We keep being asked for a proper wooden sideboard for larger dining rooms, with drawers and with cupboards behind doors. I expect about 150 a year. It stands against a wall, at most 2250 mm wide and 600 mm deep including handles, and it must fit under a window sill at 1150 mm. Empty, it should weigh no more than 130 kg. Movers will lift it by the ends of its top, with a jerk, so it has to survive that.

Cutlery, napkins, tablecloths and serving tools each want a drawer of their own, with room for a 370 x 350 mm tray and 5 kg of contents. A drawer should come out at least 300 mm with 30 N or less all the way, and not drop out by accident. Behind the doors go tureens up to 270 mm tall and platters of 800 x 380 mm. Allow 40 kg on each level where the platters lie, 20 kg on any smaller shelf and 50 kg on top. No shelf may sag more than 5 mm, even after years. Doors should open at least 120 degrees, stay shut by themselves and let go with 45 N at most. It mustn't tip with every drawer and door open at once.

These rooms are dry in winter and damp in summer, and nothing may crack or jam. Hot dishes and wet glasses will mark the top, so owners must be able to sand and refinish it at home. Whatever wears should be repairable by any local joiner in thirty years, when today's special fittings may be gone. We have a full furniture shop: kiln, saws, planers, CNC routers, lathes, veneer and bending presses, and a spray room. Outside we can get castings, sheet metal, glass, upholstery and catalogue fittings.

The designer's answer:

**Wood that moves with the seasons**

The loads are modest: 500 N on the top, 400 N on each wide level, 200 N on a small shelf and 50 N in a drawer. The climate shapes more of the design. Refinishing at home rules out veneered board, because a thin veneer is soon sanded through. So the piece is solid wood. I choose teak, which stands up to wet, takes an oil finish that owners can renew, and moves less than oak. I allow 0.7% across the grain in a year and nothing along it.

Slab ends 500 mm deep would move 3.5 mm against runners and rails that stay the same length. Frames with floating panels avoid that. The panels are 9.5 mm thick, in grooves 10 mm wide and 9 mm deep, with about 2.5 mm free at each side and a pin at the middle of the foot to centre them.

**Four drawers, but one wide cupboard**

Four kinds of contents give four drawers in a row, in bays 450 mm wide. Two drawers of double width would be about twice as wide as their 460 mm length, and would skew and jam. Four equal cupboards below would match the drawers, but an 800 mm platter wouldn't go in. So the two middle bays share one cupboard, 936 mm clear between its posts, with a pair of doors and no post between them. A single cupboard with one door stands at each side.

The width is four bays of 450, three uprights of 36, two corner posts of 46 and 20 mm of overhang at each end: 2040 mm. The height is 120 to the floor boards, two storeys of 315 with a 20 mm shelf between, a 35 mm rail, a 130 mm drawer opening, a 48 mm rail and a 22 mm top: 1005 mm.

**Drawers that a joiner can repair**

Steel telescopic slides would run more lightly, but they are just the fitting that may be gone in thirty years. Each drawer instead has a groove, 18 mm high and 6 mm deep, along the outside of both sides. It rides on PTFE runners 17 mm high that reach 5 mm into the groove. The runners are let 3 mm into the bearers and the front frame, so the housings carry the load and the screws only hold them in. A worn runner is three screws and a new strip.

The sides run 40 mm past the drawer's back. At 350 mm out, 104 mm is still on the runners and a wooden turn button on the inside of the drawer's back meets the top rail. Turned aside, it lets the drawer out. Pushed home, the front's 6 mm lap meets the runners' noses and stops flush.

The price is friction. A loaded drawer weighs about 80 N, with its centre 210 mm behind its face. At 300 mm it levers on the runners: 151 mm of it is still behind their rounded noses, and its centre is 99 mm in front of them. Waxed wood at 0.2 would need 0.2 x 80 x (1 + 2 x 99/151) = 37 N. So the runners are solid PTFE. Tape on teak runners would weigh less, but glue holds badly on PTFE and every stroke would drag at it. At a friction of 0.15 the drawer starts at 12 N and needs 0.15 x 80 x (1 + 2 x 99/151) = 28 N at 300 mm.

**Doors inside the frame**

A slab door 445 mm wide would swell 3.1 mm and use up the 3 mm gap at its free edge. A framed door moves only in its two 60 mm stiles, 0.8 mm together. Each door hangs on two brass butt hinges. The middle pair have rebated stiles, so the right door laps the left and shuts last.

Two magnetic catches, top and bottom, stop and hold each door and keep it from twisting. They are of the 2 kg size. On bare strike plates the two pull 39 N, or 37 N at the knob, which stands further from the hinge. Fresh paint on the strikes about halves that, to 18 N. A pair of 4 kg catches would need about 73 N once the paint is worn off.

**Carrying the weight to the ground**

The long shelf is 20 mm thick and lies on ledges 936 mm apart. Under 400 N it sags 5 x 400 x 936³ / (384 x 10 000 x 285 000) = 1.5 mm, and I allow twice that for years of load. Four feet under the inner posts cut the free span of the long bottom rails from 1908 to 936 mm.

Floors are glued in the front rail's rebate and swell backward over the back rail. They end 3.75 mm short of the back panels and need 3.0 mm.

**Holding the top down while it slides**

The top is screwed along the front rail. Ten wooden buttons, four behind and three at each end, hold the rest and allow 4 mm each way. From the front screws to the back buttons is 419 mm, which moves 2.9 mm.

Lifting sizes the buttons. At 130 kg each end hangs with 640 N. Doubled for a jerk and shared by three buttons, that is 425 N each. The rail's lip above the slot is 14 mm thick and sees at most 425 x 14 / (54 x 14²/6) = 3.4 MPa across the grain, where I accept 4. Levered by the button, a screw sees 425 x 68/36 = 800 N. I estimate that it holds 1900 N. But a mover's two hands can load the outer two buttons alone, with 640 N each. That puts 5.1 MPa in the lip, so it must grow to 17 mm, with buttons and screws to match, which brings it back to 3.4.

**Making 150 a year**

This volume suits router programs and stock cutters, with no special tooling. Panels, shelves, floors and the top are glued up from three kiln-dried boards, each under 200 mm wide, then levelled and trimmed. The top's edge is moulded after gluing. Posts and rails are planed, then routed. A routed mortise has round corners, so these are drilled out to let a square tenon bear on all four walls. Tenons have shoulders and chamfered tips. Drawer sides are 16 mm thick, which leaves a 4 mm web where the inside joints cross the runner groove.

Cup pulls, knobs, hinges, catches, strikes, screws and pins are bought. None is special, so a later joiner can fit another make. The runners are sawn and routed from bought PTFE sheet, 10 mm thick. Its waste mustn't be burnt with the wood's, because the fumes are toxic.

**Closing it up in stages**

The two ends and the front frame are glued flat on the bench. The partitions are built onto the front frame, with the long shelf laid in dry before the second one closes it in. The base frame gets its feet, lower partition panels and floors, and the partitions go down on it. Back panels and the back top rail follow, then the ends. The short shelves tilt in through their doorways. Plinth, runners, top, buttons and catches come next, and drawers and doors last. Each glued stage cures before the next.

**Check against the brief**

- Size: met. 2040 mm wide, 524 mm deep over the knobs, 1005 mm high.
- Mass: met at 650 kg/m³, not shown in dense wood. About 0.169 m³ of teak, 1.4 kg of runners and 1 kg of fittings make 113 kg at 650 kg/m³, 101 kg at 580 and 129.5 kg at 750. Glue and oil aren't counted, so boards must be weighed before gluing and those near 750 kept out.
- Lifting by the top: missed when two buttons take an end, with 5.1 MPa in the lip where I accept 4. The 17 mm lip isn't in the model yet.
- Drawer room and travel: met. 414 x 388 mm inside, with 375 mm clear between the pull's screws and the turn button, 350 mm of travel, and a stop.
- Drawer force: missed over the last 40 mm, and too close to call before that. With PTFE at a friction of 0.15 it needs 28 N at 300 mm, passes 30 N at about 310 mm and needs about 47 N at the stop. A block 45 mm deep has to be added behind the top rail, to stop the drawer at 305 mm. A friction of 0.16 would use up the 30 N at 300 mm, so the pull is to be measured on the first drawer. Longer sides would help, but they need a deeper case, which would pass 130 kg in dense wood. If the measured pull is over 30 N, that change has to be made, in lighter boards. The runners wear and have to be renewed now and then.
- Platters and tureens: met. 936 mm between posts, 418 mm of depth in front of the back upright, and 302 mm of height at the catches.
- Shelf loads and sag: met by calculation, about 3 mm after years on the long shelf.
- 50 kg on top: met. On a 400 mm wide patch at mid-depth it bends the top with 500 x 418/4 / (400 x 22²/6) = 1.6 MPa across the grain. All of it over the middle divider bends the two front rails less than 1.5 mm, as they run on past the inner posts. That is inside the 2 mm gap above the doors.
- Door opening: met. Outer doors reach 187 degrees. Middle doors reach 165, where they touch the knob of a shut neighbour.
- Doors staying shut and letting go: met by calculation. The 2 kg catches let go at about 37 N even on bare strikes. On a floor that leans 10 mm in a metre, a 30 N door pulls at its knob with only 30 x 0.01/2 = 0.15 N. The 37 N, and whether the 18 N left on fresh paint keeps the doors shut, are to be tested with a force gauge on the first door.
- Tipping: met. Loaded drawers at their stops and doors at 90 degrees pull forward with about 44 + 27 = 71 Nm. The remaining 87 kg, about 260 mm behind the front, holds back with about 220 Nm.
- Seasons: met by calculation at 0.7%. The floors have the least to spare, 3.5 mm for 2.9 where they are notched round the back posts.
- Refinishing and repair: met, with solid oiled wood, screwed runners and common fittings, except for one open point. If PTFE is no longer sold by then, waxed teak runners of the same size fit, but need 37 N, which misses the 30 N. Either a spare PTFE set goes out with each sideboard, or the buyer must be asked whether 37 N will do.

design.py (build123d, millimetres) builds the pieces and their assembly, and ends with product, the parts list, where each made piece names the folder of its shop programs. Its other words: bodies: what moves as one, the first standing still; joins: how the copies of a body hold; joints: a tree, each at 0 in the pose drawn; stops: copies that meet at the end of a range; order: each copy with the way it comes from, and how far; show: about six seconds of the product at work; carries: the load of its use; yearly: how many are made in a year; spec: the ratings, loads, sizes and flows of such a product. Part 1 of 2:

FILE: design.py
"""Teak sideboard in frame and panel: four side-hung drawers over three shelved cupboards with four doors."""
from collections import namedtuple
from math import atan, degrees, sqrt

from build123d import *


WIDTH, DEPTH, HEIGHT = 2040, 520, 1005
TOP_T, OVERHANG = 22, 20
TOP_BOARDS = (175, 170, 175)  # widths, from the front
TOP_ROUND, NOSE_ROUND = 6, 10  # the two steps of the top's moulded edge
POST = 46  # corner post's face
UPRIGHT = 36  # face of inner posts, dividers and back uprights
BACK_T = 36  # depth of the back frame
FLOOR_Z, SHELF_Z, BOARD_T = 120, 455, 20  # upper faces of floor and shelves, and their thickness
DOOR_OPENING, DRAWER_OPENING, MID_RAIL_H = 650, 130, 35
STRIPS = 3  # boards that are glued edge to edge into each wide panel
GAP, FREE_GAP = 2, 3  # round doors and drawer fronts; at a door's free edge, which swings wide
PLINTH_H, PLINTH_T, PLINTH_ROUND, FOOT_L, FOOT_H = 100, 18, 8, 50, 5
ARRIS = 1  # comes off the edges that a hand meets on drawer fronts and doors

# Joints
FIT = 0.2  # play of tongues and housings, and of a tenon in thickness and in width
SIDE_PLAY, END_PLAY = 0.5, 1.5  # come off a floating panel's thickness and length, so that it never holds a joint open
TENON_T, FRONT_TENON_T, TENON_L, STUB_L, STUB_W = 10, 14, 25, 17, 18
LEAD_IN = 1.5  # chamfer on a tenon tip and a runner's nose
MORTISE_R, RELIEF_D, RELIEF_IN = 3, 3.5, 1.2  # a mortise's routed corner; the hole that clears it, and its middle from the walls
GROOVE, ROOM = 9, 2.5  # depth of a panel groove, and what stays free at each side for swelling
PANEL_T = TENON_T - SIDE_PLAY
END_T, END_BEARER_T, CLEAT_T, CROSS_H = 22, 28, 18, 36
LEDGE, FLOOR_TENON, SWELL = 10, 24, 3.5  # ledge of a long bottom rail under the floors; room behind floors and shelves
BUTTON_W, BUTTON_T, BUTTON_NOSE, BUTTON_TAIL = 36, 23, 18, 36  # nose and tail are measured from its screw
BUTTON_TONGUE, BUTTON_SLOT, BUTTON_LIP, BUTTON_PLAY, DRAW = 14, 10, 14, 4, 1  # the lip is the rail's wood above the slot
END_BUTTONS = (-140, 0, 140)  # the sideboard is lifted by the ends of its top

CASE_W, CASE_D, CASE_H = WIDTH - 2 * OVERHANG, DEPTH - OVERHANG, HEIGHT - TOP_T
LONG, CROSS = CASE_W - 2 * POST, CASE_D - POST - BACK_T  # rails between their shoulders
BAY = (LONG - 3 * UPRIGHT) / 4
PITCH = BAY + UPRIGHT
BAY_X = [(i - 1.5) * PITCH for i in range(4)]
UPRIGHT_X = (-PITCH, 0, PITCH)
POST_X, END_X = (CASE_W - POST) / 2, (CASE_W - END_T) / 2
CLEAT_X = CASE_W / 2 - END_T - TENON_T / 2  # line of the mortises inboard of the end panel
FRONT_Y, CROSS_Y, BACK_Y = POST / 2, POST + CROSS / 2, CASE_D - BACK_T / 2
DOOR_Z = FLOOR_Z + DOOR_OPENING / 2
DRAWER_Z = FLOOR_Z + DOOR_OPENING + MID_RAIL_H + DRAWER_OPENING / 2

# Drawers
DRAWER_W, DRAWER_H = BAY - 2 * GAP, DRAWER_OPENING - 2 * GAP
FRONT_T = 18
SIDE_T, LAP = 16, 6  # the front laps over the sides and closes their grooves
TRACK_W, DADO = 18, 6  # runner groove's width; depth of all grooves in a drawer
DRAWER_L, TAIL, DRAWER_BACK_T, BOTTOM_T, BOTTOM_UP = 460, 40, 14, 8, 14
RUNNER_L, RUNNER_H, RUNNER_T, RUNNER_NOSE = 454, 17, 10, 3
TURN_L, TURN_W, TURN_T, TURN_DOWN, TURN_UP = 72, 20, 10, 20, 12  # turn button; its screw below and its tip above the drawer's edge
HOUSING = 3  # a runner is let in so deep, and its load goes into the housing's walls
RUNNER_SCREWS = (-175, 0, 175)  # from the bearer's middle
INSIDE_W = DRAWER_W - 2 * SIDE_T
TURN_AT = Vector(0, DRAWER_L - TAIL - DRAWER_BACK_T, DRAWER_H / 2 - TURN_DOWN)
TRAVEL = TURN_AT.Y - TURN_T - POST  # until the turn button meets the top rail
DRAWN = (248, 232, 208, 244)

# Doors
DOOR_T, STILE, DOOR_H = 25, 60, DOOR_OPENING - 2 * GAP
DOOR_TENON = 28
MEETING_LAP, MEETING_DEPTH = 10, 13  # rebates in the meeting stiles of the middle pair
SHORT_RAIL, LONG_RAIL = BAY - GAP - FREE_GAP - 2 * STILE, BAY + UPRIGHT / 2 - GAP - 2 * STILE
DOOR_RAILS = (SHORT_RAIL, LONG_RAIL, LONG_RAIL, SHORT_RAIL)
OPENED = (109, 95.5, 98, 112)

# Rails: height of the middle, face height, tenon width
Rail = namedtuple("Rail", "z h tenon")
TOP_RAIL = Rail((CASE_H + DRAWER_Z + DRAWER_OPENING / 2) / 2, CASE_H - DRAWER_Z - DRAWER_OPENING / 2, 18)
MID_RAIL = Rail(FLOOR_Z + DOOR_OPENING + MID_RAIL_H / 2, MID_RAIL_H, 19)
RAIL_H, CLEAT_H = 50, 26
LEDGE_Z = FLOOR_Z - BOARD_T  # the floors lie on the base frame
BASE_Z = LEDGE_Z - RAIL_H  # which stands on the corner posts and on four feet
LOW_RAIL = Rail((FLOOR_Z + BASE_Z) / 2, FLOOR_Z - BASE_Z, 46)  # at the front, flush with the floors
BASE_RAIL = Rail(LEDGE_Z - RAIL_H / 2, RAIL_H, 28)  # at the back and the ends
HIGH_RAIL = BASE_RAIL._replace(z=CASE_H - RAIL_H / 2)
CLEAT = Rail(SHELF_Z - BOARD_T - CLEAT_H / 2, CLEAT_H, 14)
BEARER = Rail(DRAWER_Z + (TRACK_W - RUNNER_H) / 2, CROSS_H, 18)
STOREY = SHELF_Z - FLOOR_Z
PARTITION = [BEARER._replace(z=LEDGE_Z + i * STOREY - CROSS_H / 2) for i in (1, 2)]
WALL_H = CASE_H - RAIL_H - LEDGE_Z  # back and end panels between their rails
WALL_Z = LEDGE_Z + WALL_H / 2

# Brass butt hinge 63 x 35 x 1.3
HINGE_L, HINGE_W, HINGE_T, KNUCKLE, HINGE_PIN = 63, 35, 1.3, 5.6, 3
HINGE_HOLE, HINGE_SINK, HINGE_HX, HINGE_HOLES = 3.9, 6.5, 10.3, (-23, 0, 23)
HINGE_Z = (-240, 240)  # from the door's middle
CATCH_L, CATCH_W, CATCH_H, CATCH_BLOCK, CATCH_EAR, CATCH_HX, POLE_H, POLE_PROUD = 46, 14, 13, 24, 3, 17.5, 9, 0.8
STRIKE_L, STRIKE_W, STRIKE_T, STRIKE_HX, STRIKE_HOLE, STRIKE_SINK = 50, 12, 1.2, 20.5, 3.4, 5.4
CATCH_X = [-PITCH - UPRIGHT / 2 - FREE_GAP - STILE, -STILE, STILE, PITCH + UPRIGHT / 2 + FREE_GAP + STILE]
CATCH_Y, EAR_Y = DOOR_T + STRIKE_T, (CATCH_W + POLE_PROUD) / 2
STRIKE_Z = (DOOR_H - STRIKE_W) / 2  # flush with the door's edge, where it covers both poles
# Handles
PULL_R, PULL_H, PULL_RIM, PULL_TIP, PULL_PROUD, PULL_WALL = 44, 40, 8, 5, 22, 2
PULL_SCREWS, PULL_BOSS = (-16, 16), 9  # M4 at 32 mm centres
KNOB_D, KNOB_H = 28, 24
KNOB_NECK, KNOB_FOOT = 10, 16

# Wood screws: diameter, length, pilot drill
Screw = namedtuple("Screw", "d l pilot")
HINGE_SCREW, STRIKE_SCREW, CATCH_SCREW = Screw(3.5, 20, 2.5), Screw(3, 12, 2.1), Screw(2.9, 16, 2.1)
RUNNER_SCREW, TOP_SCREW, BUTTON_SCREW, TURN_SCREW = Screw(3, 20, 2.1), Screw(4, 65, 2.8), Screw(4, 40, 2.8), HINGE_SCREW
M4_CLEARANCE = 4.5
# Lost-head nails: diameter, length, head
Nail = namedtuple("Nail", "d l head")
NAIL, NAIL_PILOT = Nail(1.8, 35, 2.6), 1.6
PANEL_PIN, PIN_DOWN = Nail(1.2, 20, 1.8), 4  # below the edge of the rail
# In the plinth: along it from its middle, and up
FRONT_NAILS = [(x, z) for x in (-985, 985) for z in (18, 70)] + [(x, 88) for x in BAY_X]
SIDE_NAILS = [(-140, 70), (140, 70)]

X, Y, Z = Vector(1, 0, 0), Vector(0, 1, 0), Vector(0, 0, 1)
SIDES = (-1, 1)
LOW = (Align.CENTER, Align.CENTER, Align.MIN)
Cut = namedtuple("Cut", "name plane length width depth radius")
Bore = namedtuple("Bore", "name plane d depth sink")
Bevel = namedtuple("Bevel", "name plane length size")
JOINERY = []  # what rout(), bore() and bevel() have cut, in that order


# ---------------------------------------------------------------- joinery
def rout(name, at, face, along, length, width, depth, radius=0):
    """A recess in a face. With square corners it runs out at both ends."""
    plane = Plane(at, along, face)
    with BuildSketch(plane) as outline:
        if radius == width / 2:
            SlotOverall(length, width)
        elif radius:
            RectangleRounded(length, width, radius)
        else:
            Rectangle(length, width)
    extrude(outline.sketch, depth, dir=-face, mode=Mode.SUBTRACT)
    JOINERY.append(Cut(name, plane, length, width, depth, radius))


def bore(name, at, face, d, depth, sink=0):
    plane = Plane(at, z_dir=face)
    with Locations(plane):
        if sink:
            CounterSinkHole(d / 2, sink / 2, depth, counter_sink_angle=90)
        else:
            Hole(d / 2, depth)
    JOINERY.append(Bore(name, plane, d, depth, sink))


def bevel(name, at, face, out, length, size):
    """Takes off the edge between a face and its neighbour that looks toward out."""
    plane = Plane(at, out.cross(face), face)
    with Locations(plane):
        Box(length, size * sqrt(2), size * sqrt(2), rotation=(45, 0, 0), mode=Mode.SUBTRACT)
    JOINERY.append(Bevel(name, plane, length, size))


def pilot(name, at, face, screw, through):
    """For a screw that first passes through so much."""
    bore(f"pilots for {name}", at, face, screw.pilot, round(screw.l - through + 1))


def screw_hole(at, face, screw, depth):
    """Clearance and countersink in the upper piece."""
    bore("screw holes", at, face, screw.d + 0.5, depth, 2 * screw.d)


def mortise(at, face, along, tenon_w, tenon_t=TENON_T, tenon_l=TENON_L):
    """Of its tenon's size, with the corners drilled out, so that the square tenon bears on all four walls."""
    for u in (along * s * (tenon_w / 2 - RELIEF_IN) for s in SIDES):
        for v in (along.cross(face) * s * (tenon_t / 2 - RELIEF_IN) for s in SIDES):
            bore("mortise corners", Vector(at) + u + v, face, RELIEF_D, tenon_l + 1)
    rout("mortise", at, face, along, tenon_w, tenon_t, tenon_l + 1, MORTISE_R)


def groove(at, face, along, length):
    rout("panel groove", at, face, along, length, TENON_T, GROOVE)


def stopped_groove(x, y, face, low, high, depth=GROOVE):
    rout("stopped panel groove", (x, y, (low + high) / 2), face, Z, high - low + TENON_T, TENON_T, depth, TENON_T / 2)


def tenoned(along, flat, length, thick, wide, tenon_w, tenon_t=TENON_T, tenon_l=TENON_L, offset=0, ends=SIDES):
    """Planed stock with a shouldered, chamfered tenon at those ends; flat is square to the tenon's cheeks."""
    edge = along.cross(flat)
    with BuildSketch(Plane((0, 0, 0), flat, along)) as section:
        Rectangle(thick, wide)
    for end in SIDES:
        extrude(section.sketch, length / 2 + tenon_l * (end in ends), dir=along * end)
    for end in ends:
        at, tip = along * end * (length + tenon_l) / 2, along * end * (length / 2 + tenon_l)
        for s in SIDES:
            cheek, side = (tenon_t - FIT) / 2 + s * offset, (tenon_w - FIT) / 2
            rout("tenon cheek", at + flat * s * thick / 2, flat * s, edge, wide, tenon_l, thick / 2 - cheek)
            rout("tenon edge", at + edge * s * wide / 2, edge * s, flat, thick, tenon_l, wide / 2 - side)
            bevel("tenon tip", tip + flat * s * cheek, flat * s, along * end, wide, LEAD_IN)
            bevel("tenon tip", tip + edge * s * side, edge * s, along * end, thick, LEAD_IN)


def hinge_seats(face, wide, thick, middle):
    """Two hinge leaves, let into an edge from the front."""
    deep, reach = (KNUCKLE - GAP) / 2, (HINGE_W - KNUCKLE) / 2 + 0.5
    for z in HINGE_Z:
        corner = face * wide / 2 + Vector(0, -thick / 2, middle + z)
        rout("hinge recess", corner + Y * (reach / 2 - 1), face, Z, HINGE_L + 1, reach + 2, deep, 2)
        for h in HINGE_HOLES:
            pilot("the hinges", corner - face * deep + Vector(0, HINGE_HX - KNUCKLE / 2, h), face, HINGE_SCREW, HINGE_T)


def nose_housing(face, wide, middle):
    """Carries a runner's nose in the front frame; it runs out at the back."""
    length = POST + RUNNER_NOSE - LAP + FIT
    at = face * wide / 2 + Vector(0, POST / 2 + RUNNER_NOSE - length / 2, middle)
    rout("runner housing", at, face, Y, length, RUNNER_H + FIT, HOUSING, RUNNER_NOSE)


def strip(x, y, z, row):
    """One of the boards which, side by side along row, make a panel of that size. It is planed to a half millimetre."""
    with BuildPart() as board:
        Box(*[round(2 * size / STRIPS) / 2 if split_up else size for size, split_up in zip((x, y, z), row)])
    return board.part


def across(opening):
    """A floating panel's size across its grain."""
    return opening + 2 * (GROOVE - ROOM)


def lengthwise(opening):
    return opening + 2 * GROOVE - END_PLAY


# ---------------------------------------------------------------- carcass
BUTTON_BACK = BUTTON_NOSE + BUTTON_PLAY
BUTTONS = [Pos(x, CASE_D - BACK_T - BUTTON_BACK, CASE_H) for x in BAY_X]
BUTTONS += [Pos(s * (LONG / 2 - BUTTON_BACK), CROSS_Y + y, CASE_H) * Rot(Z=-90 * s) for s in SIDES for y in END_BUTTONS]
TOP_AT = [Vector(0, sum(TOP_BOARDS[:k]) + wide / 2 - OVERHANG, CASE_H) for k, wide in enumerate(TOP_BOARDS)]


def make_top_board(k):
    """The top is moulded at the front and the ends. It is screwed at the front and swells backward on its buttons."""
    with BuildPart() as board:
        for inset, high, radius in ((0, TOP_T - TOP_ROUND, NOSE_ROUND), (NOSE_ROUND, TOP_T, TOP_ROUND)):
            front = 0 if k else inset
            with BuildPart():
                with Locations((0, front / 2)):
                    Box(WIDTH - 2 * inset, TOP_BOARDS[k] - front, high, align=LOW)
                fillet(edges().group_by(Axis.Z)[-1].sort_by(Axis.Y)[1 if k else 0:3], radius)
        if k == 0:
            for x in BAY_X:
                pilot("the front screws", Vector(x, FRONT_Y, CASE_H) - TOP_AT[k], -Z, TOP_SCREW, TOP_RAIL.h)
        for at in (button.position - TOP_AT[k] for button in BUTTONS):
            if abs(at.Y) < TOP_BOARDS[k] / 2:
                pilot("the buttons", at, -Z, BUTTON_SCREW, BUTTON_T)
    return board.part


def make_button():
    """Only its heel touches the top, so its screw draws the tongue against the rail's lip."""
    with BuildPart() as button:
        with Locations(Y * -BUTTON_TAIL):
            Box(BUTTON_W, BUTTON_TAIL + BUTTON_NOSE + BUTTON_TONGUE, BUTTON_T, align=(Align.CENTER, Align.MIN, Align.MAX))
        rout("draw", (0, 0, 0), Z, X, BUTTON_W, 2 * (BUTTON_NOSE + DRAW), DRAW)
        rout("tongue", Y * (BUTTON_NOSE + BUTTON_TONGUE / 2), Z, X, BUTTON_W, BUTTON_TONGUE, BUTTON_LIP)
        screw_hole((0, 0, -BUTTON_T), -Z, BUTTON_SCREW, BUTTON_T)
    return button.part


def button_slot(at, face, along):
    at += Z * ((RAIL_H - BUTTON_SLOT) / 2 - BUTTON_LIP)
    rout("button slot", at, face, along, BUTTON_W + BUTTON_SLOT + 2 * BUTTON_PLAY, BUTTON_SLOT, BUTTON_TONGUE, BUTTON_SLOT / 2)


def corner_post(side, depth, face):
    """A post with the joints of the end frame in one face."""
    Box(POST, depth, CASE_H, align=LOW)
    y = face.Y * depth / 2
    for rail, x in ((BASE_RAIL, END_X), (HIGH_RAIL, END_X), (CLEAT, CLEAT_X), (BEARER, CLEAT_X)):
        mortise((side * (x - POST_X), y, rail.z), face, Z, rail.tenon)
    stopped_groove(side * (END_X - POST_X), y, face, BASE_RAIL.z, HIGH_RAIL.z)


def make_front_post(side):
    with BuildPart() as post:
        corner_post(side, POST, Y)
        for rail in (LOW_RAIL, MID_RAIL, TOP_RAIL):
            mortise((-side * POST / 2, 0, rail.z), X * -side, Z, rail.tenon, FRONT_TENON_T)
        nose_housing(X * -side, POST, BEARER.z)
        hinge_seats(X * -side, POST, POST, DOOR_Z)
    return post.part


def make_back_post(side):
    with BuildPart() as post:
        corner_post(side, BACK_T, -Y)
        for rail in (BASE_RAIL, HIGH_RAIL):
            mortise((-side * POST / 2, 0, rail.z), X * -side, Z, rail.tenon)
        stopped_groove(-side * POST / 2, 0, X * -side, BASE_RAIL.z, HIGH_RAIL.z)
    return post.part


def front_rail(rail, above=(), below=(), ledge=0):
    """A long front rail with mortises for the uprights above and below it; a ledge stands out behind the posts."""
    tenoned(X, Y, LONG, POST + ledge, rail.h, rail.tenon, FRONT_TENON_T, offset=-ledge / 2)
    for face, places in ((Z, above), (-Z, below)):
        for x in places:
            mortise(Vector(x, -ledge / 2) + face * rail.h / 2, face, X, STUB_W, FRONT_TENON_T, STUB_L)


def catch_pilots(rail, face, ledge=0):
    for x in CATCH_X:
        for s in SIDES:
            at = Vector(x + s * CATCH_HX, CATCH_Y + EAR_Y - FRONT_Y - ledge / 2) + face * rail.h / 2
            pilot("the catches", at, face, CATCH_SCREW, CATCH_EAR)


def base_joints(rail, face, depth):
    """Under each partition a long bottom rail takes a floor rail, the panel's corner and a foot."""
    y = face.Y * (depth + LEDGE) / 2
    for x in UPRIGHT_X[::2]:
        mortise((x, y, BASE_RAIL.z - rail.z), face, X, FLOOR_TENON, tenon_l=STUB_L)
        stopped_groove(x, y, face, LEDGE_Z - GROOVE - rail.z, rail.h / 2, GROOVE + LEDGE)
        mortise((x, -face.Y * LEDGE / 2, -rail.h / 2), -Z, X, STUB_W, tenon_l=STUB_L)


def partition_joints(face, depth, middle, foot):
    """Where a partition meets an inner post, whose middle and foot lie at those heights."""
    y = face.Y * depth / 2
    for rail in PARTITION:
        mortise((0, y, rail.z - middle), face, Z, rail.tenon)
    stopped_groove(0, y, face, foot - middle, PARTITION[-1].z - middle)


def make_top_rail():
    with BuildPart() as rail:
        front_rail(TOP_RAIL, below=UPRIGHT_X)
        for x in BAY_X:
            screw_hole((x, 0, -TOP_RAIL.h / 2), -Z, TOP_SCREW, TOP_RAIL.h)
    return rail.part


def make_middle_rail():
    with BuildPart() as rail:
        front_rail(MID_RAIL, above=UPRIGHT_X, below=UPRIGHT_X[::2])
        catch_pilots(MID_RAIL, -Z)
    return rail.part


def make_bottom_rail():
    with BuildPart() as rail:
        front_rail(LOW_RAIL, above=UPRIGHT_X[::2], ledge=LEDGE)
        rout("floor rebate", (0, POST / 2, LOW_RAIL.h / 2), Z, X, LONG, LEDGE, BOARD_T)
        base_joints(LOW_RAIL, Y, POST)
        catch_pilots(LOW_RAIL, Z, LEDGE)
    return rail.part


def make_inner_post(side):
    with BuildPart() as post:
        tenoned(Z, Y, DOOR_OPENING, POST, UPRIGHT, STUB_W, FRONT_TENON_T, STUB_L)
        partition_joints(Y, POST, DOOR_Z, FLOOR_Z)
        hinge_seats(X * -side, UPRIGHT, POST, 0)
    return post.part


def make_divider():
    with BuildPart() as divider:
        tenoned(Z, Y, DRAWER_OPENING, POST, UPRIGHT, STUB_W, FRONT_TENON_T, STUB_L)
        mortise((0, POST / 2, BEARER.z - DRAWER_Z), Y, Z, BEARER.tenon)
        for s in SIDES:
            nose_housing(X * s, UPRIGHT, BEARER.z - DRAWER_Z)
    return divider.part


def back_rail(rail, face, ledge=0):
    tenoned(X, Y, LONG, BACK_T + ledge, rail.h, rail.tenon, offset=ledge / 2)
    middle = Y * ledge / 2 + face * rail.h / 2
    groove(middle, face, X, LONG)
    for x in UPRIGHT_X:
        mortise(middle + X * x, face, X, STUB_W, tenon_l=STUB_L)


def make_back_top_rail():
    with BuildPart() as rail:
        back_rail(HIGH_RAIL, -Z)
        for x in BAY_X:
            button_slot(Vector(x, -BACK_T / 2), -Y, X)
    return rail.part


def make_back_bottom_rail():
    with BuildPart() as rail:
        back_rail(BASE_RAIL, Z, LEDGE)
        base_joints(BASE_RAIL, -Y, BACK_T)
    return rail.part


def make_floor_rail():  # it carries a partition's panel and the ends of two floors
    with BuildPart() as rail:
        tenoned(Y, Z, CROSS - 2 * LEDGE, RAIL_H, UPRIGHT, FLOOR_TENON, tenon_l=STUB_L)
        groove(Z * RAIL_H / 2, Z, Y, CROSS - 2 * LEDGE)
    return rail.part


def make_foot():  # under each inner post
    with BuildPart() as foot:
        tenoned(Z, Y, BASE_Z, UPRIGHT, UPRIGHT, STUB_W, tenon_l=STUB_L, ends=(1,))
    return foot.part


def make_back_upright(partition=False):
    with BuildPart() as upright:
        tenoned(Z, Y, WALL_H, BACK_T, UPRIGHT, STUB_W, tenon_l=STUB_L)
        for s in SIDES:
            groove(X * s * UPRIGHT / 2, X * s, Z, WALL_H)
        mortise((0, -BACK_T / 2, BEARER.z - WALL_Z), -Y, Z, BEARER.tenon)
        if partition:
            partition_joints(-Y, BACK_T, WALL_Z, LEDGE_Z)
    return upright.part

def end_rail(face):
    """As thick as the posts, with tenons and groove in line with the end panel."""
    tenoned(Y, X, CROSS, POST, RAIL_H, BASE_RAIL.tenon, offset=END_X - POST_X)
    groove(X * (END_X - POST_X) + face * RAIL_H / 2, face, Y, CROSS)


def make_end_top_rail():
    with BuildPart() as rail:
        end_rail(-Z)
        for y in END_BUTTONS:
            button_slot(Vector(-POST / 2, y), -X, Y)
    return rail.part


def make_end_bottom_rail():  # the floor lies on it
    with BuildPart() as rail:
        end_rail(Z)
    return rail.part


def make_partition_rail(grooved=(-Z,)):  # grooved both ways, its ledges carry the shelves
    with BuildPart() as rail:
        tenoned(Y, X, CROSS, UPRIGHT, CROSS_H, PARTITION[0].tenon)
        for face in grooved:
            groove(face * CROSS_H / 2, face, Y, CROSS)
    return rail.part


def make_shelf_cleat():
    with BuildPart() as cleat:
        tenoned(Y, X, CROSS, CLEAT_T, CLEAT_H, CLEAT.tenon)
    return cleat.part

def make_bearer(thick=UPRIGHT, faces=(-X, X), offset=0):
    with BuildPart() as bearer:
        tenoned(Y, X, CROSS, thick, CROSS_H, BEARER.tenon, offset=offset)
        for face in faces:
            rout("runner housing", face * thick / 2, face, Y, CROSS, RUNNER_H + FIT, HOUSING)
            for y in RUNNER_SCREWS:
                pilot("the runner", face * (thick / 2 - HOUSING) + Y * y, face, RUNNER_SCREW, RUNNER_T)
    return bearer.part


def make_end_bearer():
    return make_bearer(END_BEARER_T, (-X,), CLEAT_X - (LONG + END_BEARER_T) / 2)


def make_runner():
    """Its nose leads the drawer on, and stops it flush with the frame."""
    with BuildPart() as runner:
        with Locations((0, LAP - CROSS_Y, 0)):
            Box(RUNNER_T, RUNNER_L, RUNNER_H, align=(Align.MIN, Align.MIN, Align.CENTER))
        fillet(edges().filter_by(Axis.X).group_by(Axis.Y)[0], RUNNER_NOSE)
        bevel("nose", (RUNNER_T, LAP - CROSS_Y, 0), X, -Y, RUNNER_H, LEAD_IN)
        for y in RUNNER_SCREWS:
            screw_hole((RUNNER_T, y, 0), X, RUNNER_SCREW, RUNNER_T)
    return runner.part


# The panels float dry in their grooves, with the grain upright. A pin at the middle of its foot keeps each one centred.
def make_back_board():
    return strip(across(BAY), PANEL_T, lengthwise(WALL_H), X)


def make_end_board():
    return strip(PANEL_T, across(CROSS), lengthwise(WALL_H), Y)


def make_partition_board():
    return strip(PANEL_T, across(CROSS), lengthwise(STOREY - CROSS_H), Y)


SHORT_FROM = PITCH + TENON_T / 2 + 1
SHORT_SHELF, LONG_SHELF = END_X - TENON_T / 2 - 1 - SHORT_FROM, 2 * (PITCH - TENON_T / 2 - 1)
NOTCH = (BACK_T - TENON_T) / 2  # the back posts stand so far in front of their panels
INNER_NOTCH, OUTER_NOTCH = PITCH + UPRIGHT / 2 + GAP - SHORT_FROM, SHORT_FROM + SHORT_SHELF + GAP - LONG / 2
SHELF_W = CROSS + NOTCH - SWELL


def make_shelf_board(length):
    """For a shelf or a section of the floor, which are alike."""
    return strip(length, SHELF_W, BOARD_T, Y)


def rear_board(length, ends, middle=0):
    """Notched round the posts, so that shelf and floor run up to the back panels."""
    with BuildPart() as board:
        add(make_shelf_board(length))
        for x, wide in [(s * (length - wide) / 2, wide) for s, wide in zip(SIDES, ends)] + [(0, middle)] * bool(middle):
            rout("notch", (x, SHELF_W / STRIPS / 2, 0), Y, Z, BOARD_T, wide, NOTCH)
    return board.part


def make_rear_shelf_board():
    return rear_board(SHORT_SHELF, (INNER_NOTCH, OUTER_NOTCH))


def make_rear_long_board():
    return rear_board(LONG_SHELF, (INNER_NOTCH, INNER_NOTCH), UPRIGHT + GAP)


def make_plinth(length, mitres, nails):
    """Its back lies on y = 0; length is over the mitres' points. The lower edge is cut away between two feet."""
    with BuildPart() as plinth:
        Box(length, PLINTH_T, PLINTH_H, align=(Align.CENTER, Align.MAX, Align.MIN))
        fillet(edges().filter_by(Axis.X).group_by(Axis.Z)[-1].sort_by(Axis.Y)[0], PLINTH_ROUND)
        for s in mitres:
            split(bisect_by=Plane((s * length / 2, -PLINTH_T, 0), z_dir=(-s, -1, 0)))
        rout("relief between the feet", (0, -PLINTH_T, 0), -Y, X, length - 2 * FOOT_L, 2 * FOOT_H, PLINTH_T, FOOT_H)
        for x, z in nails:
            bore("pilots for the nails", (x, -PLINTH_T, z), -Y, NAIL_PILOT, PLINTH_T)
    return plinth.part


def make_front_plinth():
    return make_plinth(CASE_W + 2 * PLINTH_T, SIDES, FRONT_NAILS)


def make_side_plinth(side):
    return make_plinth(CASE_D + PLINTH_T, (-side,), SIDE_NAILS)


# ---------------------------------------------------------------- drawers; the front's face lies on y = 0
BOTTOM_Z, TONGUE = BOTTOM_UP - DRAWER_H / 2, (FRONT_T - LAP) / 2
DRAWER_BACK_Y = DRAWER_L - TAIL - DRAWER_BACK_T / 2
BOTTOM_FROM, BOTTOM_TO = FRONT_T - DADO, DRAWER_L - TAIL + DADO


def make_drawer_front():
    """A lock joint at each end hooks into the side."""
    with BuildPart() as front:
        Box(DRAWER_W, FRONT_T, DRAWER_H, align=(Align.CENTER, Align.MIN, Align.CENTER))
        wide = SIDE_T - DADO + FIT
        for s in SIDES:
            rout("corner rebate", (s * (DRAWER_W - wide) / 2, FRONT_T, 0), Y, Z, DRAWER_H, wide, FRONT_T - LAP)
            with Locations((s * DRAWER_W / 2, LAP, 0)):  # slot under the tongue
                Box(2 * SIDE_T, TONGUE + FIT, DRAWER_H, align=(Align.CENTER, Align.MIN, Align.CENTER), mode=Mode.SUBTRACT)
            bevel("arris", X * s * DRAWER_W / 2, -Y, X * s, DRAWER_H, ARRIS)
            bevel("arris", Z * s * DRAWER_H / 2, -Y, Z * s, DRAWER_W, ARRIS)
        rout("bottom groove", (0, FRONT_T, BOTTOM_Z), Y, X, DRAWER_W, BOTTOM_T, DADO)
        for x in PULL_SCREWS:
            bore("holes for the pull", (x, FRONT_T, 0), Y, M4_CLEARANCE, FRONT_T)
    return front.part


def make_drawer_side(side):
    inside, middle, length = X * -side * SIDE_T / 2, Y * (DRAWER_L + LAP) / 2, DRAWER_L - LAP
    with BuildPart() as wall:
        with Locations(middle):
            Box(SIDE_T, length, DRAWER_H)
        rout("runner groove", middle - inside, X * side, Y, length, TRACK_W, DADO)
        rout("bottom groove", middle + inside + Z * BOTTOM_Z, X * -side, Y, length, BOTTOM_T, DADO)
        rout("dado for the front", inside + Y * (FRONT_T - TONGUE / 2), X * -side, Z, DRAWER_H, TONGUE, DADO)
        rout("dado for the back", inside + Y * DRAWER_BACK_Y, X * -side, Z, DRAWER_H, DRAWER_BACK_T, DADO)
    return wall.part


def make_drawer_back():  # it stands above the bottom
    with BuildPart() as back:
        with Locations(Z * DRAWER_H / 2):
            Box(INSIDE_W + 2 * DADO, DRAWER_BACK_T - FIT, DRAWER_H - BOTTOM_UP - BOTTOM_T / 2, align=(Align.CENTER, Align.MIN, Align.MAX))
        pilot("the turn button", Z * TURN_AT.Z, -Y, TURN_SCREW, TURN_T)
    return back.part


def make_drawer_bottom_board():
    """The bottom is glued in the front's groove only, and swells out under the back."""
    return strip(INSIDE_W + 2 * DADO - END_PLAY, BOTTOM_TO - BOTTOM_FROM, BOTTOM_T - SIDE_PLAY, Y)


def make_turn_button():
    """Upright, it stops the drawer at the top rail; turned aside, it lets it come out. If its screw slackens, its long tail keeps it upright."""
    with BuildPart() as button:
        with Locations(Z * (TURN_DOWN + TURN_UP)):
            Box(TURN_W, TURN_T, TURN_L, align=(Align.CENTER, Align.MAX, Align.MAX))
        screw_hole(Y * -TURN_T, -Y, TURN_SCREW, TURN_T)
    return button.part


# ---------------------------------------------------------------- doors, as hinged on the left; turned over, they hinge on the right
RAIL_Z = (DOOR_H - STILE) / 2


def stile(face, lip=0):
    """A stile with the rails' joints in one edge, and widened by a lip at the other."""
    with Locations(face * -lip / 2):
        Box(STILE + lip, DOOR_T, DOOR_H)
    for s in SIDES:
        mortise(face * STILE / 2 + Z * s * RAIL_Z, face, Z, DOOR_TENON)
    stopped_groove(face.X * STILE / 2, 0, face, -RAIL_Z, RAIL_Z)


def make_hinge_stile():
    with BuildPart() as hung:
        stile(X)
        hinge_seats(-X, STILE, DOOR_T, 0)
    return hung.part


def make_lock_stile(rebated=None):
    """The free stile. The middle pair are rebated, one outside and one inside, so that the right door laps the left."""
    lip = (MEETING_LAP - FREE_GAP) / 2 if rebated else 0
    with BuildPart() as free:
        stile(-X, lip)
        if rebated:
            at = X * (STILE / 2 + lip - MEETING_LAP / 2) + rebated * DOOR_T / 2
            rout("meeting rebate", at, rebated, Z, DOOR_H, MEETING_LAP, MEETING_DEPTH)
        for face in (Y, -Y):
            edge = STILE / 2 + lip - MEETING_LAP * (face == rebated)
            bevel("arris", X * edge + face * DOOR_T / 2, face, X, DOOR_H, ARRIS)
        bore("hole for the knob", Y * DOOR_T / 2, Y, M4_CLEARANCE, DOOR_T)
        for s in SIDES:
            pilot("the strikes", (STRIKE_HX - STILE / 2, DOOR_T / 2, s * STRIKE_Z), Y, STRIKE_SCREW, STRIKE_T)
    return free.part


def make_door_rail(length, hand):
    """Handed by the strike's screw: hand 1 is the upper rail of a left door and the lower rail of a right door."""
    with BuildPart() as rail:
        tenoned(X, Y, length, DOOR_T, STILE, DOOR_TENON)
        groove(Z * -hand * STILE / 2, Z * -hand, X, length)
        pilot("the strike", (length / 2 - STRIKE_HX, DOOR_T / 2, hand * (STRIKE_Z - RAIL_Z)), Y, STRIKE_SCREW, STRIKE_T)
    return rail.part


def make_door_board(opening):
    return strip(across(opening), PANEL_T, lengthwise(DOOR_H - 2 * STILE), X)


# ---------------------------------------------------------------- bought fittings
def make_cup_pull():
    """Its back lies on z = 0, its mouth looks to -y, its two screws stand on the x axis."""
    dome, centre = PULL_R - PULL_RIM, Y * (PULL_H / 2 - PULL_R)
    with BuildPart() as pull:
        with BuildSketch(Plane(centre, X, -Y)):
            Ellipse(dome, PULL_PROUD)
            RectangleRounded(2 * PULL_R, 3 * PULL_WALL, PULL_WALL)
            Ellipse(dome - PULL_WALL, PULL_PROUD - PULL_WALL, mode=Mode.SUBTRACT)
            Rectangle(PULL_R, PULL_R, align=Align.MIN, mode=Mode.INTERSECT)
        revolve(axis=Axis(centre, Z), revolution_arc=180)
        split(bisect_by=Plane(Y * -PULL_H / 2, z_dir=Y.rotate(Axis.X, -12)))
        with BuildSketch():  # the rim's two tips are rounded
            with Locations(centre):
                Circle(PULL_R)
            split(bisect_by=Plane(Y * -PULL_H / 2, z_dir=Y))
            fillet(vertices().group_by(Axis.Y)[0], PULL_TIP)
        extrude(amount=PULL_PROUD, mode=Mode.INTERSECT)
        with Locations(*[(x, 0) for x in PULL_SCREWS]):
            Cone(PULL_BOSS / 2, PULL_BOSS / 2 - 1, PULL_BOSS, align=LOW)
            Cylinder(2, PULL_BOSS - 1, align=LOW, mode=Mode.SUBTRACT)
    return pull.part


def make_knob():
    head = KNOB_H / 4
    with BuildPart() as knob:
        with BuildSketch(Plane.XZ):
            Rectangle(KNOB_FOOT, head)
            Rectangle(KNOB_NECK, 2 * (KNOB_H - head))
            with Locations((0, KNOB_H - head)):
                Ellipse(KNOB_D / 2, head)
            Rectangle(KNOB_D, KNOB_D, align=Align.MIN, mode=Mode.INTERSECT)
        revolve(axis=Axis.Z)
        Hole(2, KNOB_H / 2)  # M4
    return knob.part


def make_hinge_leaf(side):
    """Its back lies on z = 0. Side -1 is the fixed leaf with the pin, side 1 the moving leaf."""
    pitch, leaf_w = HINGE_L / 5, (HINGE_W - KNUCKLE) / 2 - 0.2
    with BuildPart() as leaf:
        with BuildSketch():
            with Locations((side * (HINGE_W - leaf_w) / 2, 0)):
                Rectangle(leaf_w, HINGE_L)
            fillet(vertices().group_by(Axis.X)[-1 if side > 0 else 0], HINGE_T / 2)
        extrude(amount=HINGE_T)
        for k in (-2, 0, 2) if side < 0 else (-1, 1):
            wide = pitch - 0.15 * (abs(k) < 2)  # play between the knuckles
            with Locations((side * KNUCKLE / 2, k * pitch)):
                Box(KNUCKLE, wide, HINGE_T, align=LOW)
            with Locations((0, k * pitch, KNUCKLE / 2)):
                Cylinder(KNUCKLE / 2, wide, rotation=(90, 0, 0))
        with Locations(Z * KNUCKLE / 2):
            Cylinder(HINGE_PIN / 2 + 0.03 * (side > 0), HINGE_L, rotation=(90, 0, 0), mode=Mode.SUBTRACT if side > 0 else Mode.ADD)
        with Locations(*[(side * HINGE_HX, y, HINGE_T) for y in HINGE_HOLES]):
            CounterSinkHole(HINGE_HOLE / 2, HINGE_SINK / 2, counter_sink_angle=90)
    return leaf.part


def make_catch():
    """Seated on z = 0, with the poles' tips on y = 0."""
    with BuildPart() as housing:
        with BuildSketch():
            with Locations((0, EAR_Y)):
                RectangleRounded(CATCH_L, CATCH_W - POLE_PROUD, 3)
            with Locations((-CATCH_HX, EAR_Y), (CATCH_HX, EAR_Y)):
                SlotOverall(6, 3.5, rotation=90, mode=Mode.SUBTRACT)
        extrude(amount=CATCH_EAR)
        with Locations((0, EAR_Y)):
            Box(CATCH_BLOCK, CATCH_W - POLE_PROUD, CATCH_H, align=LOW)
        fillet(edges().filter_by(Axis.Y).group_by(Axis.Z)[-1], 1)
        add(make_catch_magnet(0), mode=Mode.SUBTRACT)
    return housing.part


def make_catch_magnet(set_back=2):
    with BuildPart() as magnet:
        with Locations((0, 0, CATCH_H / 2)):
            Box(CATCH_BLOCK - 4, CATCH_W - 2, POLE_H, align=(Align.CENTER, Align.MIN, Align.CENTER))
            if set_back:  # the magnet lies back between its poles
                Box(CATCH_BLOCK - 4, 2 * set_back, POLE_H - 3, mode=Mode.SUBTRACT)
    return magnet.part


def make_strike():
    with BuildPart() as strike:
        with BuildSketch():
            RectangleRounded(STRIKE_L, STRIKE_W, 4)
        extrude(amount=STRIKE_T)
        with Locations((-STRIKE_HX, 0, STRIKE_T), (STRIKE_HX, 0, STRIKE_T)):
            CounterSinkHole(STRIKE_HOLE / 2, STRIKE_SINK / 2, counter_sink_angle=90)
    return strike.part


def fastener(d, length, point, head):
    """Turned about z, with the shank toward -z."""
    with BuildPart() as pin:
        with BuildSketch(Plane.XZ):
            Polygon((0, -length), (0.1 if point else d / 2, -length), *[(d / 2, point - length)] * bool(point), *head, (0, head[-1][1]), align=None)
        revolve(axis=Axis.Z)
    return pin.part


def make_wood_screw(screw):
    return fastener(screw.d, screw.l, 1.2 * screw.d, [(screw.d / 2, -screw.d / 2), (screw.d, 0)])


def make_pan_screw(d, length, head_d, head_h, point=0):
    return fastener(d, length, point, [(d / 2, 0), (head_d / 2, 0), (head_d / 2, head_h / 2), (head_d / 3, head_h)])


def make_nail(nail):
    return fastener(nail.d, nail.l, 1.6 * nail.d, [(nail.d / 2, -1.1 * nail.d), (nail.head / 2, -nail.d / 2), (nail.head / 2, 0)])


# ---------------------------------------------------------------- places
def on(at, face, along=None):
    return Plane(origin=at, x_dir=along, z_dir=face).location


def pair(x, y, z):
    return [Pos(s * x, y, z) for s in SIDES]


def ends(x, y, z):
    """Left and right, for a piece drawn as the right one."""
    return [Pos(s * x, y, z) * Rot(Z=90 - 90 * s) for s in SIDES]


OVER = {1: Rot(), -1: Rot(Y=180)}
HINGE_X = (-LONG / 2, UPRIGHT / 2 - PITCH, PITCH - UPRIGHT / 2, LONG / 2)
HANDS = (1, 1, -1, -1)
PINS = [Pos(x + hand * GAP / 2, -KNUCKLE / 2, DOOR_Z) * OVER[hand] for x, hand in zip(HINGE_X, HANDS)]
SWUNG = [pin * Rot(Z=-angle) for pin, angle in zip(PINS, OPENED)]
DOORS = [door * Pos(GAP / 2, (KNUCKLE + DOOR_T) / 2) for door in SWUNG]
MIDDLES = [door * Pos(STILE + rail / 2) for door, rail in zip(DOORS, DOOR_RAILS)]
LOCKS = [door * Pos(1.5 * STILE + rail, 0) for door, rail in zip(DOORS, DOOR_RAILS)]
FIXED_LEAVES = [pin * on((-KNUCKLE / 2, 0, z), X, -Y) for pin in PINS for z in HINGE_Z]
MOVING_LEAVES = [door * on((KNUCKLE / 2, 0, z), -X, Y) for door in SWUNG for z in HINGE_Z]
STRIKES = [lock * on((-STILE / 2, DOOR_T / 2, s * STRIKE_Z), Y, X) for lock in LOCKS for s in SIDES]
CATCHES = [Pos(x, CATCH_Y, DOOR_Z + s * hand * DOOR_OPENING / 2) * OVER[-s * hand] for x, hand in zip(CATCH_X, HANDS) for s in SIDES]
DRAWERS = [Pos(x, -out, DRAWER_Z) for x, out in zip(BAY_X, DRAWN)]
SHELF_LEVELS = [Pos(0, POST + SHELF_W / 2, z - BOARD_T / 2) for z in (FLOOR_Z, SHELF_Z)]
SHORT_SHELVES = [level * OVER[s] * Pos(X=SHORT_FROM + SHORT_SHELF / 2) for level in SHELF_LEVELS for s in SIDES]
RUNNERS = [Pos(x + s * (BAY / 2 + HOUSING), CROSS_Y, BEARER.z) * OVER[-s] for x in BAY_X for s in SIDES]
PLINTHS = [Pos(s * CASE_W / 2, (CASE_D - PLINTH_T) / 2) * Rot(Z=90 * s) for s in SIDES]
NAILS = [plinth * on((x, -PLINTH_T, z), -Y) for plinth, row in zip([Pos(), *PLINTHS], (FRONT_NAILS, SIDE_NAILS, SIDE_NAILS)) for x, z in row]
# Their 1 mm pilots are drilled through rail and panel together at assembly
PANEL_PINS = [on((x, CASE_D, LEDGE_Z - PIN_DOWN), Y) for x in BAY_X]
PANEL_PINS += [on((s * x, CROSS_Y, z - PIN_DOWN), X * s) for s in SIDES
               for x, z in ((CASE_W / 2, LEDGE_Z), (PITCH + UPRIGHT / 2, LEDGE_Z), (PITCH + UPRIGHT / 2, LEDGE_Z + STOREY))]
DOOR_PINS = [middle * on((0, DOOR_T / 2, hand * (STILE - PIN_DOWN - DOOR_H / 2)), Y) for middle, hand in zip(MIDDLES, HANDS)]

if __name__ == "__main__":
    def copies(piece, places):
        return [place * piece for place in places]

    def panels(board, row, places, which=range(STRIPS)):
        step = row * board.bounding_box().size.dot(row)
        return [place * Pos(step * (k - (STRIPS - 1) / 2)) * board for place in places for k in which]

    def standing(board, row, places):
        """Upright panels stand on the floor of the lower groove."""
        return panels(board, row, [Pos(Z=-END_PLAY / 2) * place for place in places])

    hinge_screw, seat = make_wood_screw(HINGE_SCREW), HINGE_T + HINGE_SCREW.d - HINGE_SINK / 2
    outer, inner = MIDDLES[::3], MIDDLES[1:3]
    plain, rear = range(STRIPS - 1), [STRIPS - 1]
    assembly = Compound(children=[
        Pos(TOP_AT[0]) * make_top_board(0),  # Front top board-1
        Pos(TOP_AT[1]) * make_top_board(1),  # Middle top board-1
        Pos(TOP_AT[2]) * make_top_board(2),  # Rear top board-1

        *copies(make_button(), BUTTONS),  # Button
        Pos(-POST_X, FRONT_Y) * make_front_post(-1),  # Left front post-1
        Pos(POST_X, FRONT_Y) * make_front_post(1),  # Right front post-1
        Pos(-POST_X, BACK_Y) * make_back_post(-1),  # Left back post-1
        Pos(POST_X, BACK_Y) * make_back_post(1),  # Right back post-1
        Pos(0, FRONT_Y, TOP_RAIL.z) * make_top_rail(),  # Top rail-1
        Pos(0, FRONT_Y, MID_RAIL.z) * make_middle_rail(),  # Middle rail-1
        Pos(0, FRONT_Y + LEDGE / 2, LOW_RAIL.z) * make_bottom_rail(),  # Bottom rail-1

        Pos(-PITCH, FRONT_Y, DOOR_Z) * make_inner_post(-1),  # Left inner post-1
        Pos(PITCH, FRONT_Y, DOOR_Z) * make_inner_post(1),  # Right inner post-1
        *copies(make_divider(), [Pos(x, FRONT_Y, DRAWER_Z) for x in UPRIGHT_X]),  # Divider
        Pos(0, BACK_Y, HIGH_RAIL.z) * make_back_top_rail(),  # Back top rail-1
        Pos(0, BACK_Y - LEDGE / 2, BASE_RAIL.z) * make_back_bottom_rail(),  # Back bottom rail-1
        *copies(make_floor_rail(), pair(PITCH, CROSS_Y, BASE_RAIL.z)),  # Floor rail
        *copies(make_foot(), pair(PITCH, FRONT_Y, BASE_Z / 2) + pair(PITCH, BACK_Y, BASE_Z / 2)),  # Foot
        Pos(0, BACK_Y, WALL_Z) * make_back_upright(),  # Back upright-1
        *copies(make_back_upright(True), [Pos(s * PITCH, BACK_Y, WALL_Z) for s in SIDES]),  # Back inner post
        *standing(make_back_board(), X, [Pos(x, BACK_Y, WALL_Z) for x in BAY_X]),  # Back board
        *copies(make_end_top_rail(), ends(POST_X, CROSS_Y, HIGH_RAIL.z)),  # End top rail
        *copies(make_end_bottom_rail(), ends(POST_X, CROSS_Y, BASE_RAIL.z)),  # End bottom rail
        *standing(make_end_board(), Y, pair(END_X, CROSS_Y, WALL_Z)),  # End board
        *copies(make_shelf_cleat(), ends(CLEAT_X, CROSS_Y, CLEAT.z)),  # Shelf cleat
        *copies(make_end_bearer(), ends((LONG + END_BEARER_T) / 2, CROSS_Y, BEARER.z)),  # End bearer
        *copies(make_bearer(), [Pos(x, CROSS_Y, BEARER.z) for x in UPRIGHT_X]),  # Bearer
        *copies(make_partition_rail(), pair(PITCH, CROSS_Y, PARTITION[1].z)),  # Partition rail
        *copies(make_partition_rail((Z, -Z)), pair(PITCH, CROSS_Y, PARTITION[0].z)),  # Shelf rail
        *standing(make_partition_board(), Y, [p for rail in PARTITION for p in pair(PITCH, CROSS_Y, rail.z - STOREY / 2)]),  # Partition board
        *panels(make_shelf_board(LONG_SHELF), Y, SHELF_LEVELS, plain),  # Long board
        *panels(make_rear_long_board(), Y, SHELF_LEVELS, rear),  # Rear long board
        *panels(make_shelf_board(SHORT_SHELF), Y, SHORT_SHELVES, plain),  # Shelf board
        *panels(make_rear_shelf_board(), Y, SHORT_SHELVES, rear),  # Rear shelf board
        Pos() * make_front_plinth(),  # Front plinth-1
        PLINTHS[0] * make_side_plinth(-1),  # Left plinth-1
        PLINTHS[1] * make_side_plinth(1),  # Right plinth-1
        *copies(make_runner(), RUNNERS),  # Runner
        *copies(make_drawer_front(), DRAWERS),  # Drawer front
        *copies(make_drawer_side(-1), [d * Pos(X=(SIDE_T - DRAWER_W) / 2) for d in DRAWERS]),  # Left drawer side
        *copies(make_drawer_side(1), [d * Pos(X=(DRAWER_W - SIDE_T) / 2) for d in DRAWERS]),  # Right drawer side
        *copies(make_drawer_back(), [d * Pos(Y=TURN_AT.Y) for d in DRAWERS]),  # Drawer back
        *panels(make_drawer_bottom_board(), Y, [d * Pos(0, (BOTTOM_FROM + BOTTOM_TO) / 2, BOTTOM_Z - SIDE_PLAY / 2) for d in DRAWERS]),  # Drawer bottom board
        *copies(make_turn_button(), [d * Pos(TURN_AT) for d in DRAWERS]),  # Turn button
        *copies(make_hinge_stile(), [d * Pos(X=STILE / 2) for d in DOORS]),  # Hinge stile
        *copies(make_lock_stile(), LOCKS[::3]),  # Lock stile
        LOCKS[1] * make_lock_stile(-Y),  # Left meeting stile-1
        LOCKS[2] * make_lock_stile(Y),  # Right meeting stile-1
        *copies(make_door_rail(SHORT_RAIL, 1), [m * Pos(Z=RAIL_Z) for m in outer]),  # Short door rail A
        *copies(make_door_rail(SHORT_RAIL, -1), [m * Pos(Z=-RAIL_Z) for m in outer]),  # Short door rail B
        *copies(make_door_rail(LONG_RAIL, 1), [m * Pos(Z=RAIL_Z) for m in inner]),  # Long door rail A
        *copies(make_door_rail(LONG_RAIL, -1), [m * Pos(Z=-RAIL_Z) for m in inner]),  # Long door rail B
        *standing(make_door_board(SHORT_RAIL), X, outer),  # Outer door board
        *standing(make_door_board(LONG_RAIL), X, inner),  # Middle door board
        *copies(make_cup_pull(), [d * on((0, 0, 0), -Y, X) for d in DRAWERS]),  # Cup pull
        *copies(make_pan_screw(4, 25, 8, 3.1), [d * on((x, FRONT_T, 0), Y) for d in DRAWERS for x in PULL_SCREWS]),  # Pull screw
        *copies(make_knob(), [lock * on(Y * -DOOR_T / 2, -Y) for lock in LOCKS]),  # Knob
        *copies(make_pan_screw(4, 35, 8, 3.1), [lock * on(Y * DOOR_T / 2, Y) for lock in LOCKS]),  # Knob screw
        *copies(make_hinge_leaf(-1), FIXED_LEAVES),  # Hinge fixed leaf
        *copies(make_hinge_leaf(1), MOVING_LEAVES),  # Hinge moving leaf
        *copies(hinge_screw, [leaf * Pos(HINGE_HX, y, seat) for leaf in MOVING_LEAVES for y in HINGE_HOLES]),  # Door screw
        *copies(hinge_screw, [leaf * Pos(-HINGE_HX, y, seat) for leaf in FIXED_LEAVES for y in HINGE_HOLES]),  # Post screw
        *copies(make_catch(), CATCHES),  # Catch housing
        *copies(make_catch_magnet(), CATCHES),  # Catch magnet
        *copies(make_pan_screw(CATCH_SCREW.d, CATCH_SCREW.l, 5.5, 2.4, 2.3), [c * Pos(s * CATCH_HX, EAR_Y, CATCH_EAR) for c in CATCHES for s in SIDES]),  # Catch screw
        *copies(make_strike(), STRIKES),  # Strike plate
        *copies(make_wood_screw(STRIKE_SCREW), [p * Pos(s * STRIKE_HX, 0, STRIKE_T + STRIKE_SCREW.d - STRIKE_SINK / 2) for p in STRIKES for s in SIDES]),  # Strike screw
        *copies(make_wood_screw(RUNNER_SCREW), [r * on((RUNNER_T, y, 0), X) for r in RUNNERS for y in RUNNER_SCREWS]),  # Runner screw
        *copies(make_wood_screw(TOP_SCREW), [on((x, FRONT_Y, CASE_H - TOP_RAIL.h), -Z) for x in BAY_X]),  # Top screw
        *copies(make_wood_screw(BUTTON_SCREW), [b * on(Z * -BUTTON_T, -Z) for b in BUTTONS]),  # Button screw
        *copies(make_wood_screw(TURN_SCREW), [d * on(TURN_AT - Y * TURN_T, -Y) for d in DRAWERS]),  # Turn button screw
        *copies(make_nail(NAIL), NAILS),  # Nail
        *copies(make_nail(PANEL_PIN), PANEL_PINS + DOOR_PINS),  # Panel pin
    ])


# ---------------------------------------------------------------- product
def some(name, count, group=0):
    """The names of so many copies, for that door or drawer."""
    return [f"{name}-{group * count + k + 1}" for k in range(count)]


def both(name):
    return [f"Left {name}-1", f"Right {name}-1"]


def put(names, way=None, travel=30):
    names = [names] if isinstance(names, str) else names
    return {"put": names, "from": tuple(way), "travel": travel} if way else {"put": names}


def reached(names, *moves):
    """Put in through the open front; the moves lead from the place outward."""
    return {"put": names, "path": [tuple(move) for move in (*moves, Y * -CASE_D)]}


def glued(members, *others):
    return [[member, other, "glue"] for member in members for other in others]


def glue_up(name, boards, row):
    """Joins boards edge to edge, aside, and gives the panel's name for a later step."""
    joins.extend([*neighbours, "glue"] for neighbours in zip(boards, boards[1:]))
    glue_ups.append({"group": name, "steps": [put(boards[0]), *[put(board, row) for board in boards[1:]]]})
    return "@" + name


def boards(name, group):
    """The boards of one floor or shelf, from the front."""
    return some(name, STRIPS - 1, group) + some(f"Rear {name.lower()}", 1, group)


def pinned(*which):
    return [put(f"Panel pin-{k + 1}", Plane((PANEL_PINS + DOOR_PINS)[k]).z_dir) for k in which]


joins, bodies, joints, stops, glue_ups, fitting = [], {"carcass": []}, [], [], [], []
top = [f"{place} top board-1" for place in ("Front", "Middle", "Rear")]
floors, shelves = ([boards("Shelf board", 2 * k), boards("Long board", k), boards("Shelf board", 2 * k + 1)] for k in range(2))

# Carcass
end_rails = ("End top rail", "End bottom rail", "Shelf cleat", "End bearer")
front_uprights, back_uprights = both("inner post"), ["Back inner post-1", "Back upright-1", "Back inner post-2"]
joins += glued(["Top rail-1", "Middle rail-1", "Bottom rail-1"], *both("front post"))
joins += glued(front_uprights, "Middle rail-1", "Bottom rail-1") + glued(some("Divider", 3), "Middle rail-1", "Top rail-1")
joins += glued(["Back top rail-1", "Back bottom rail-1"], *both("back post"), *back_uprights)
joins += glued(["Front plinth-1", *some("Foot", 2), *[floor[0] for floor in floors]], "Bottom rail-1") + glued(some("Foot", 2, 1), "Back bottom rail-1")
for k in range(3):
    joins += glued([f"Bearer-{k + 1}"], f"Divider-{k + 1}", back_uprights[k])
for k, n in enumerate((1, 2)):
    joins += glued([f"{name}-{n}" for name in end_rails], both("front post")[k], both("back post")[k])
    joins += glued([f"Shelf rail-{n}", f"Partition rail-{n}"], front_uprights[k], f"Back inner post-{n}")
    joins += glued([f"Floor rail-{n}"], "Bottom rail-1", "Back bottom rail-1") + glued([both("plinth")[k]], f"End bottom rail-{n}")
    joins += [[board, f"Shelf rail-{n}", "rests"] for board in shelves[k] + shelves[k + 1]] + [[board, f"Shelf cleat-{n}", "rests"] for board in shelves[2 * k]]
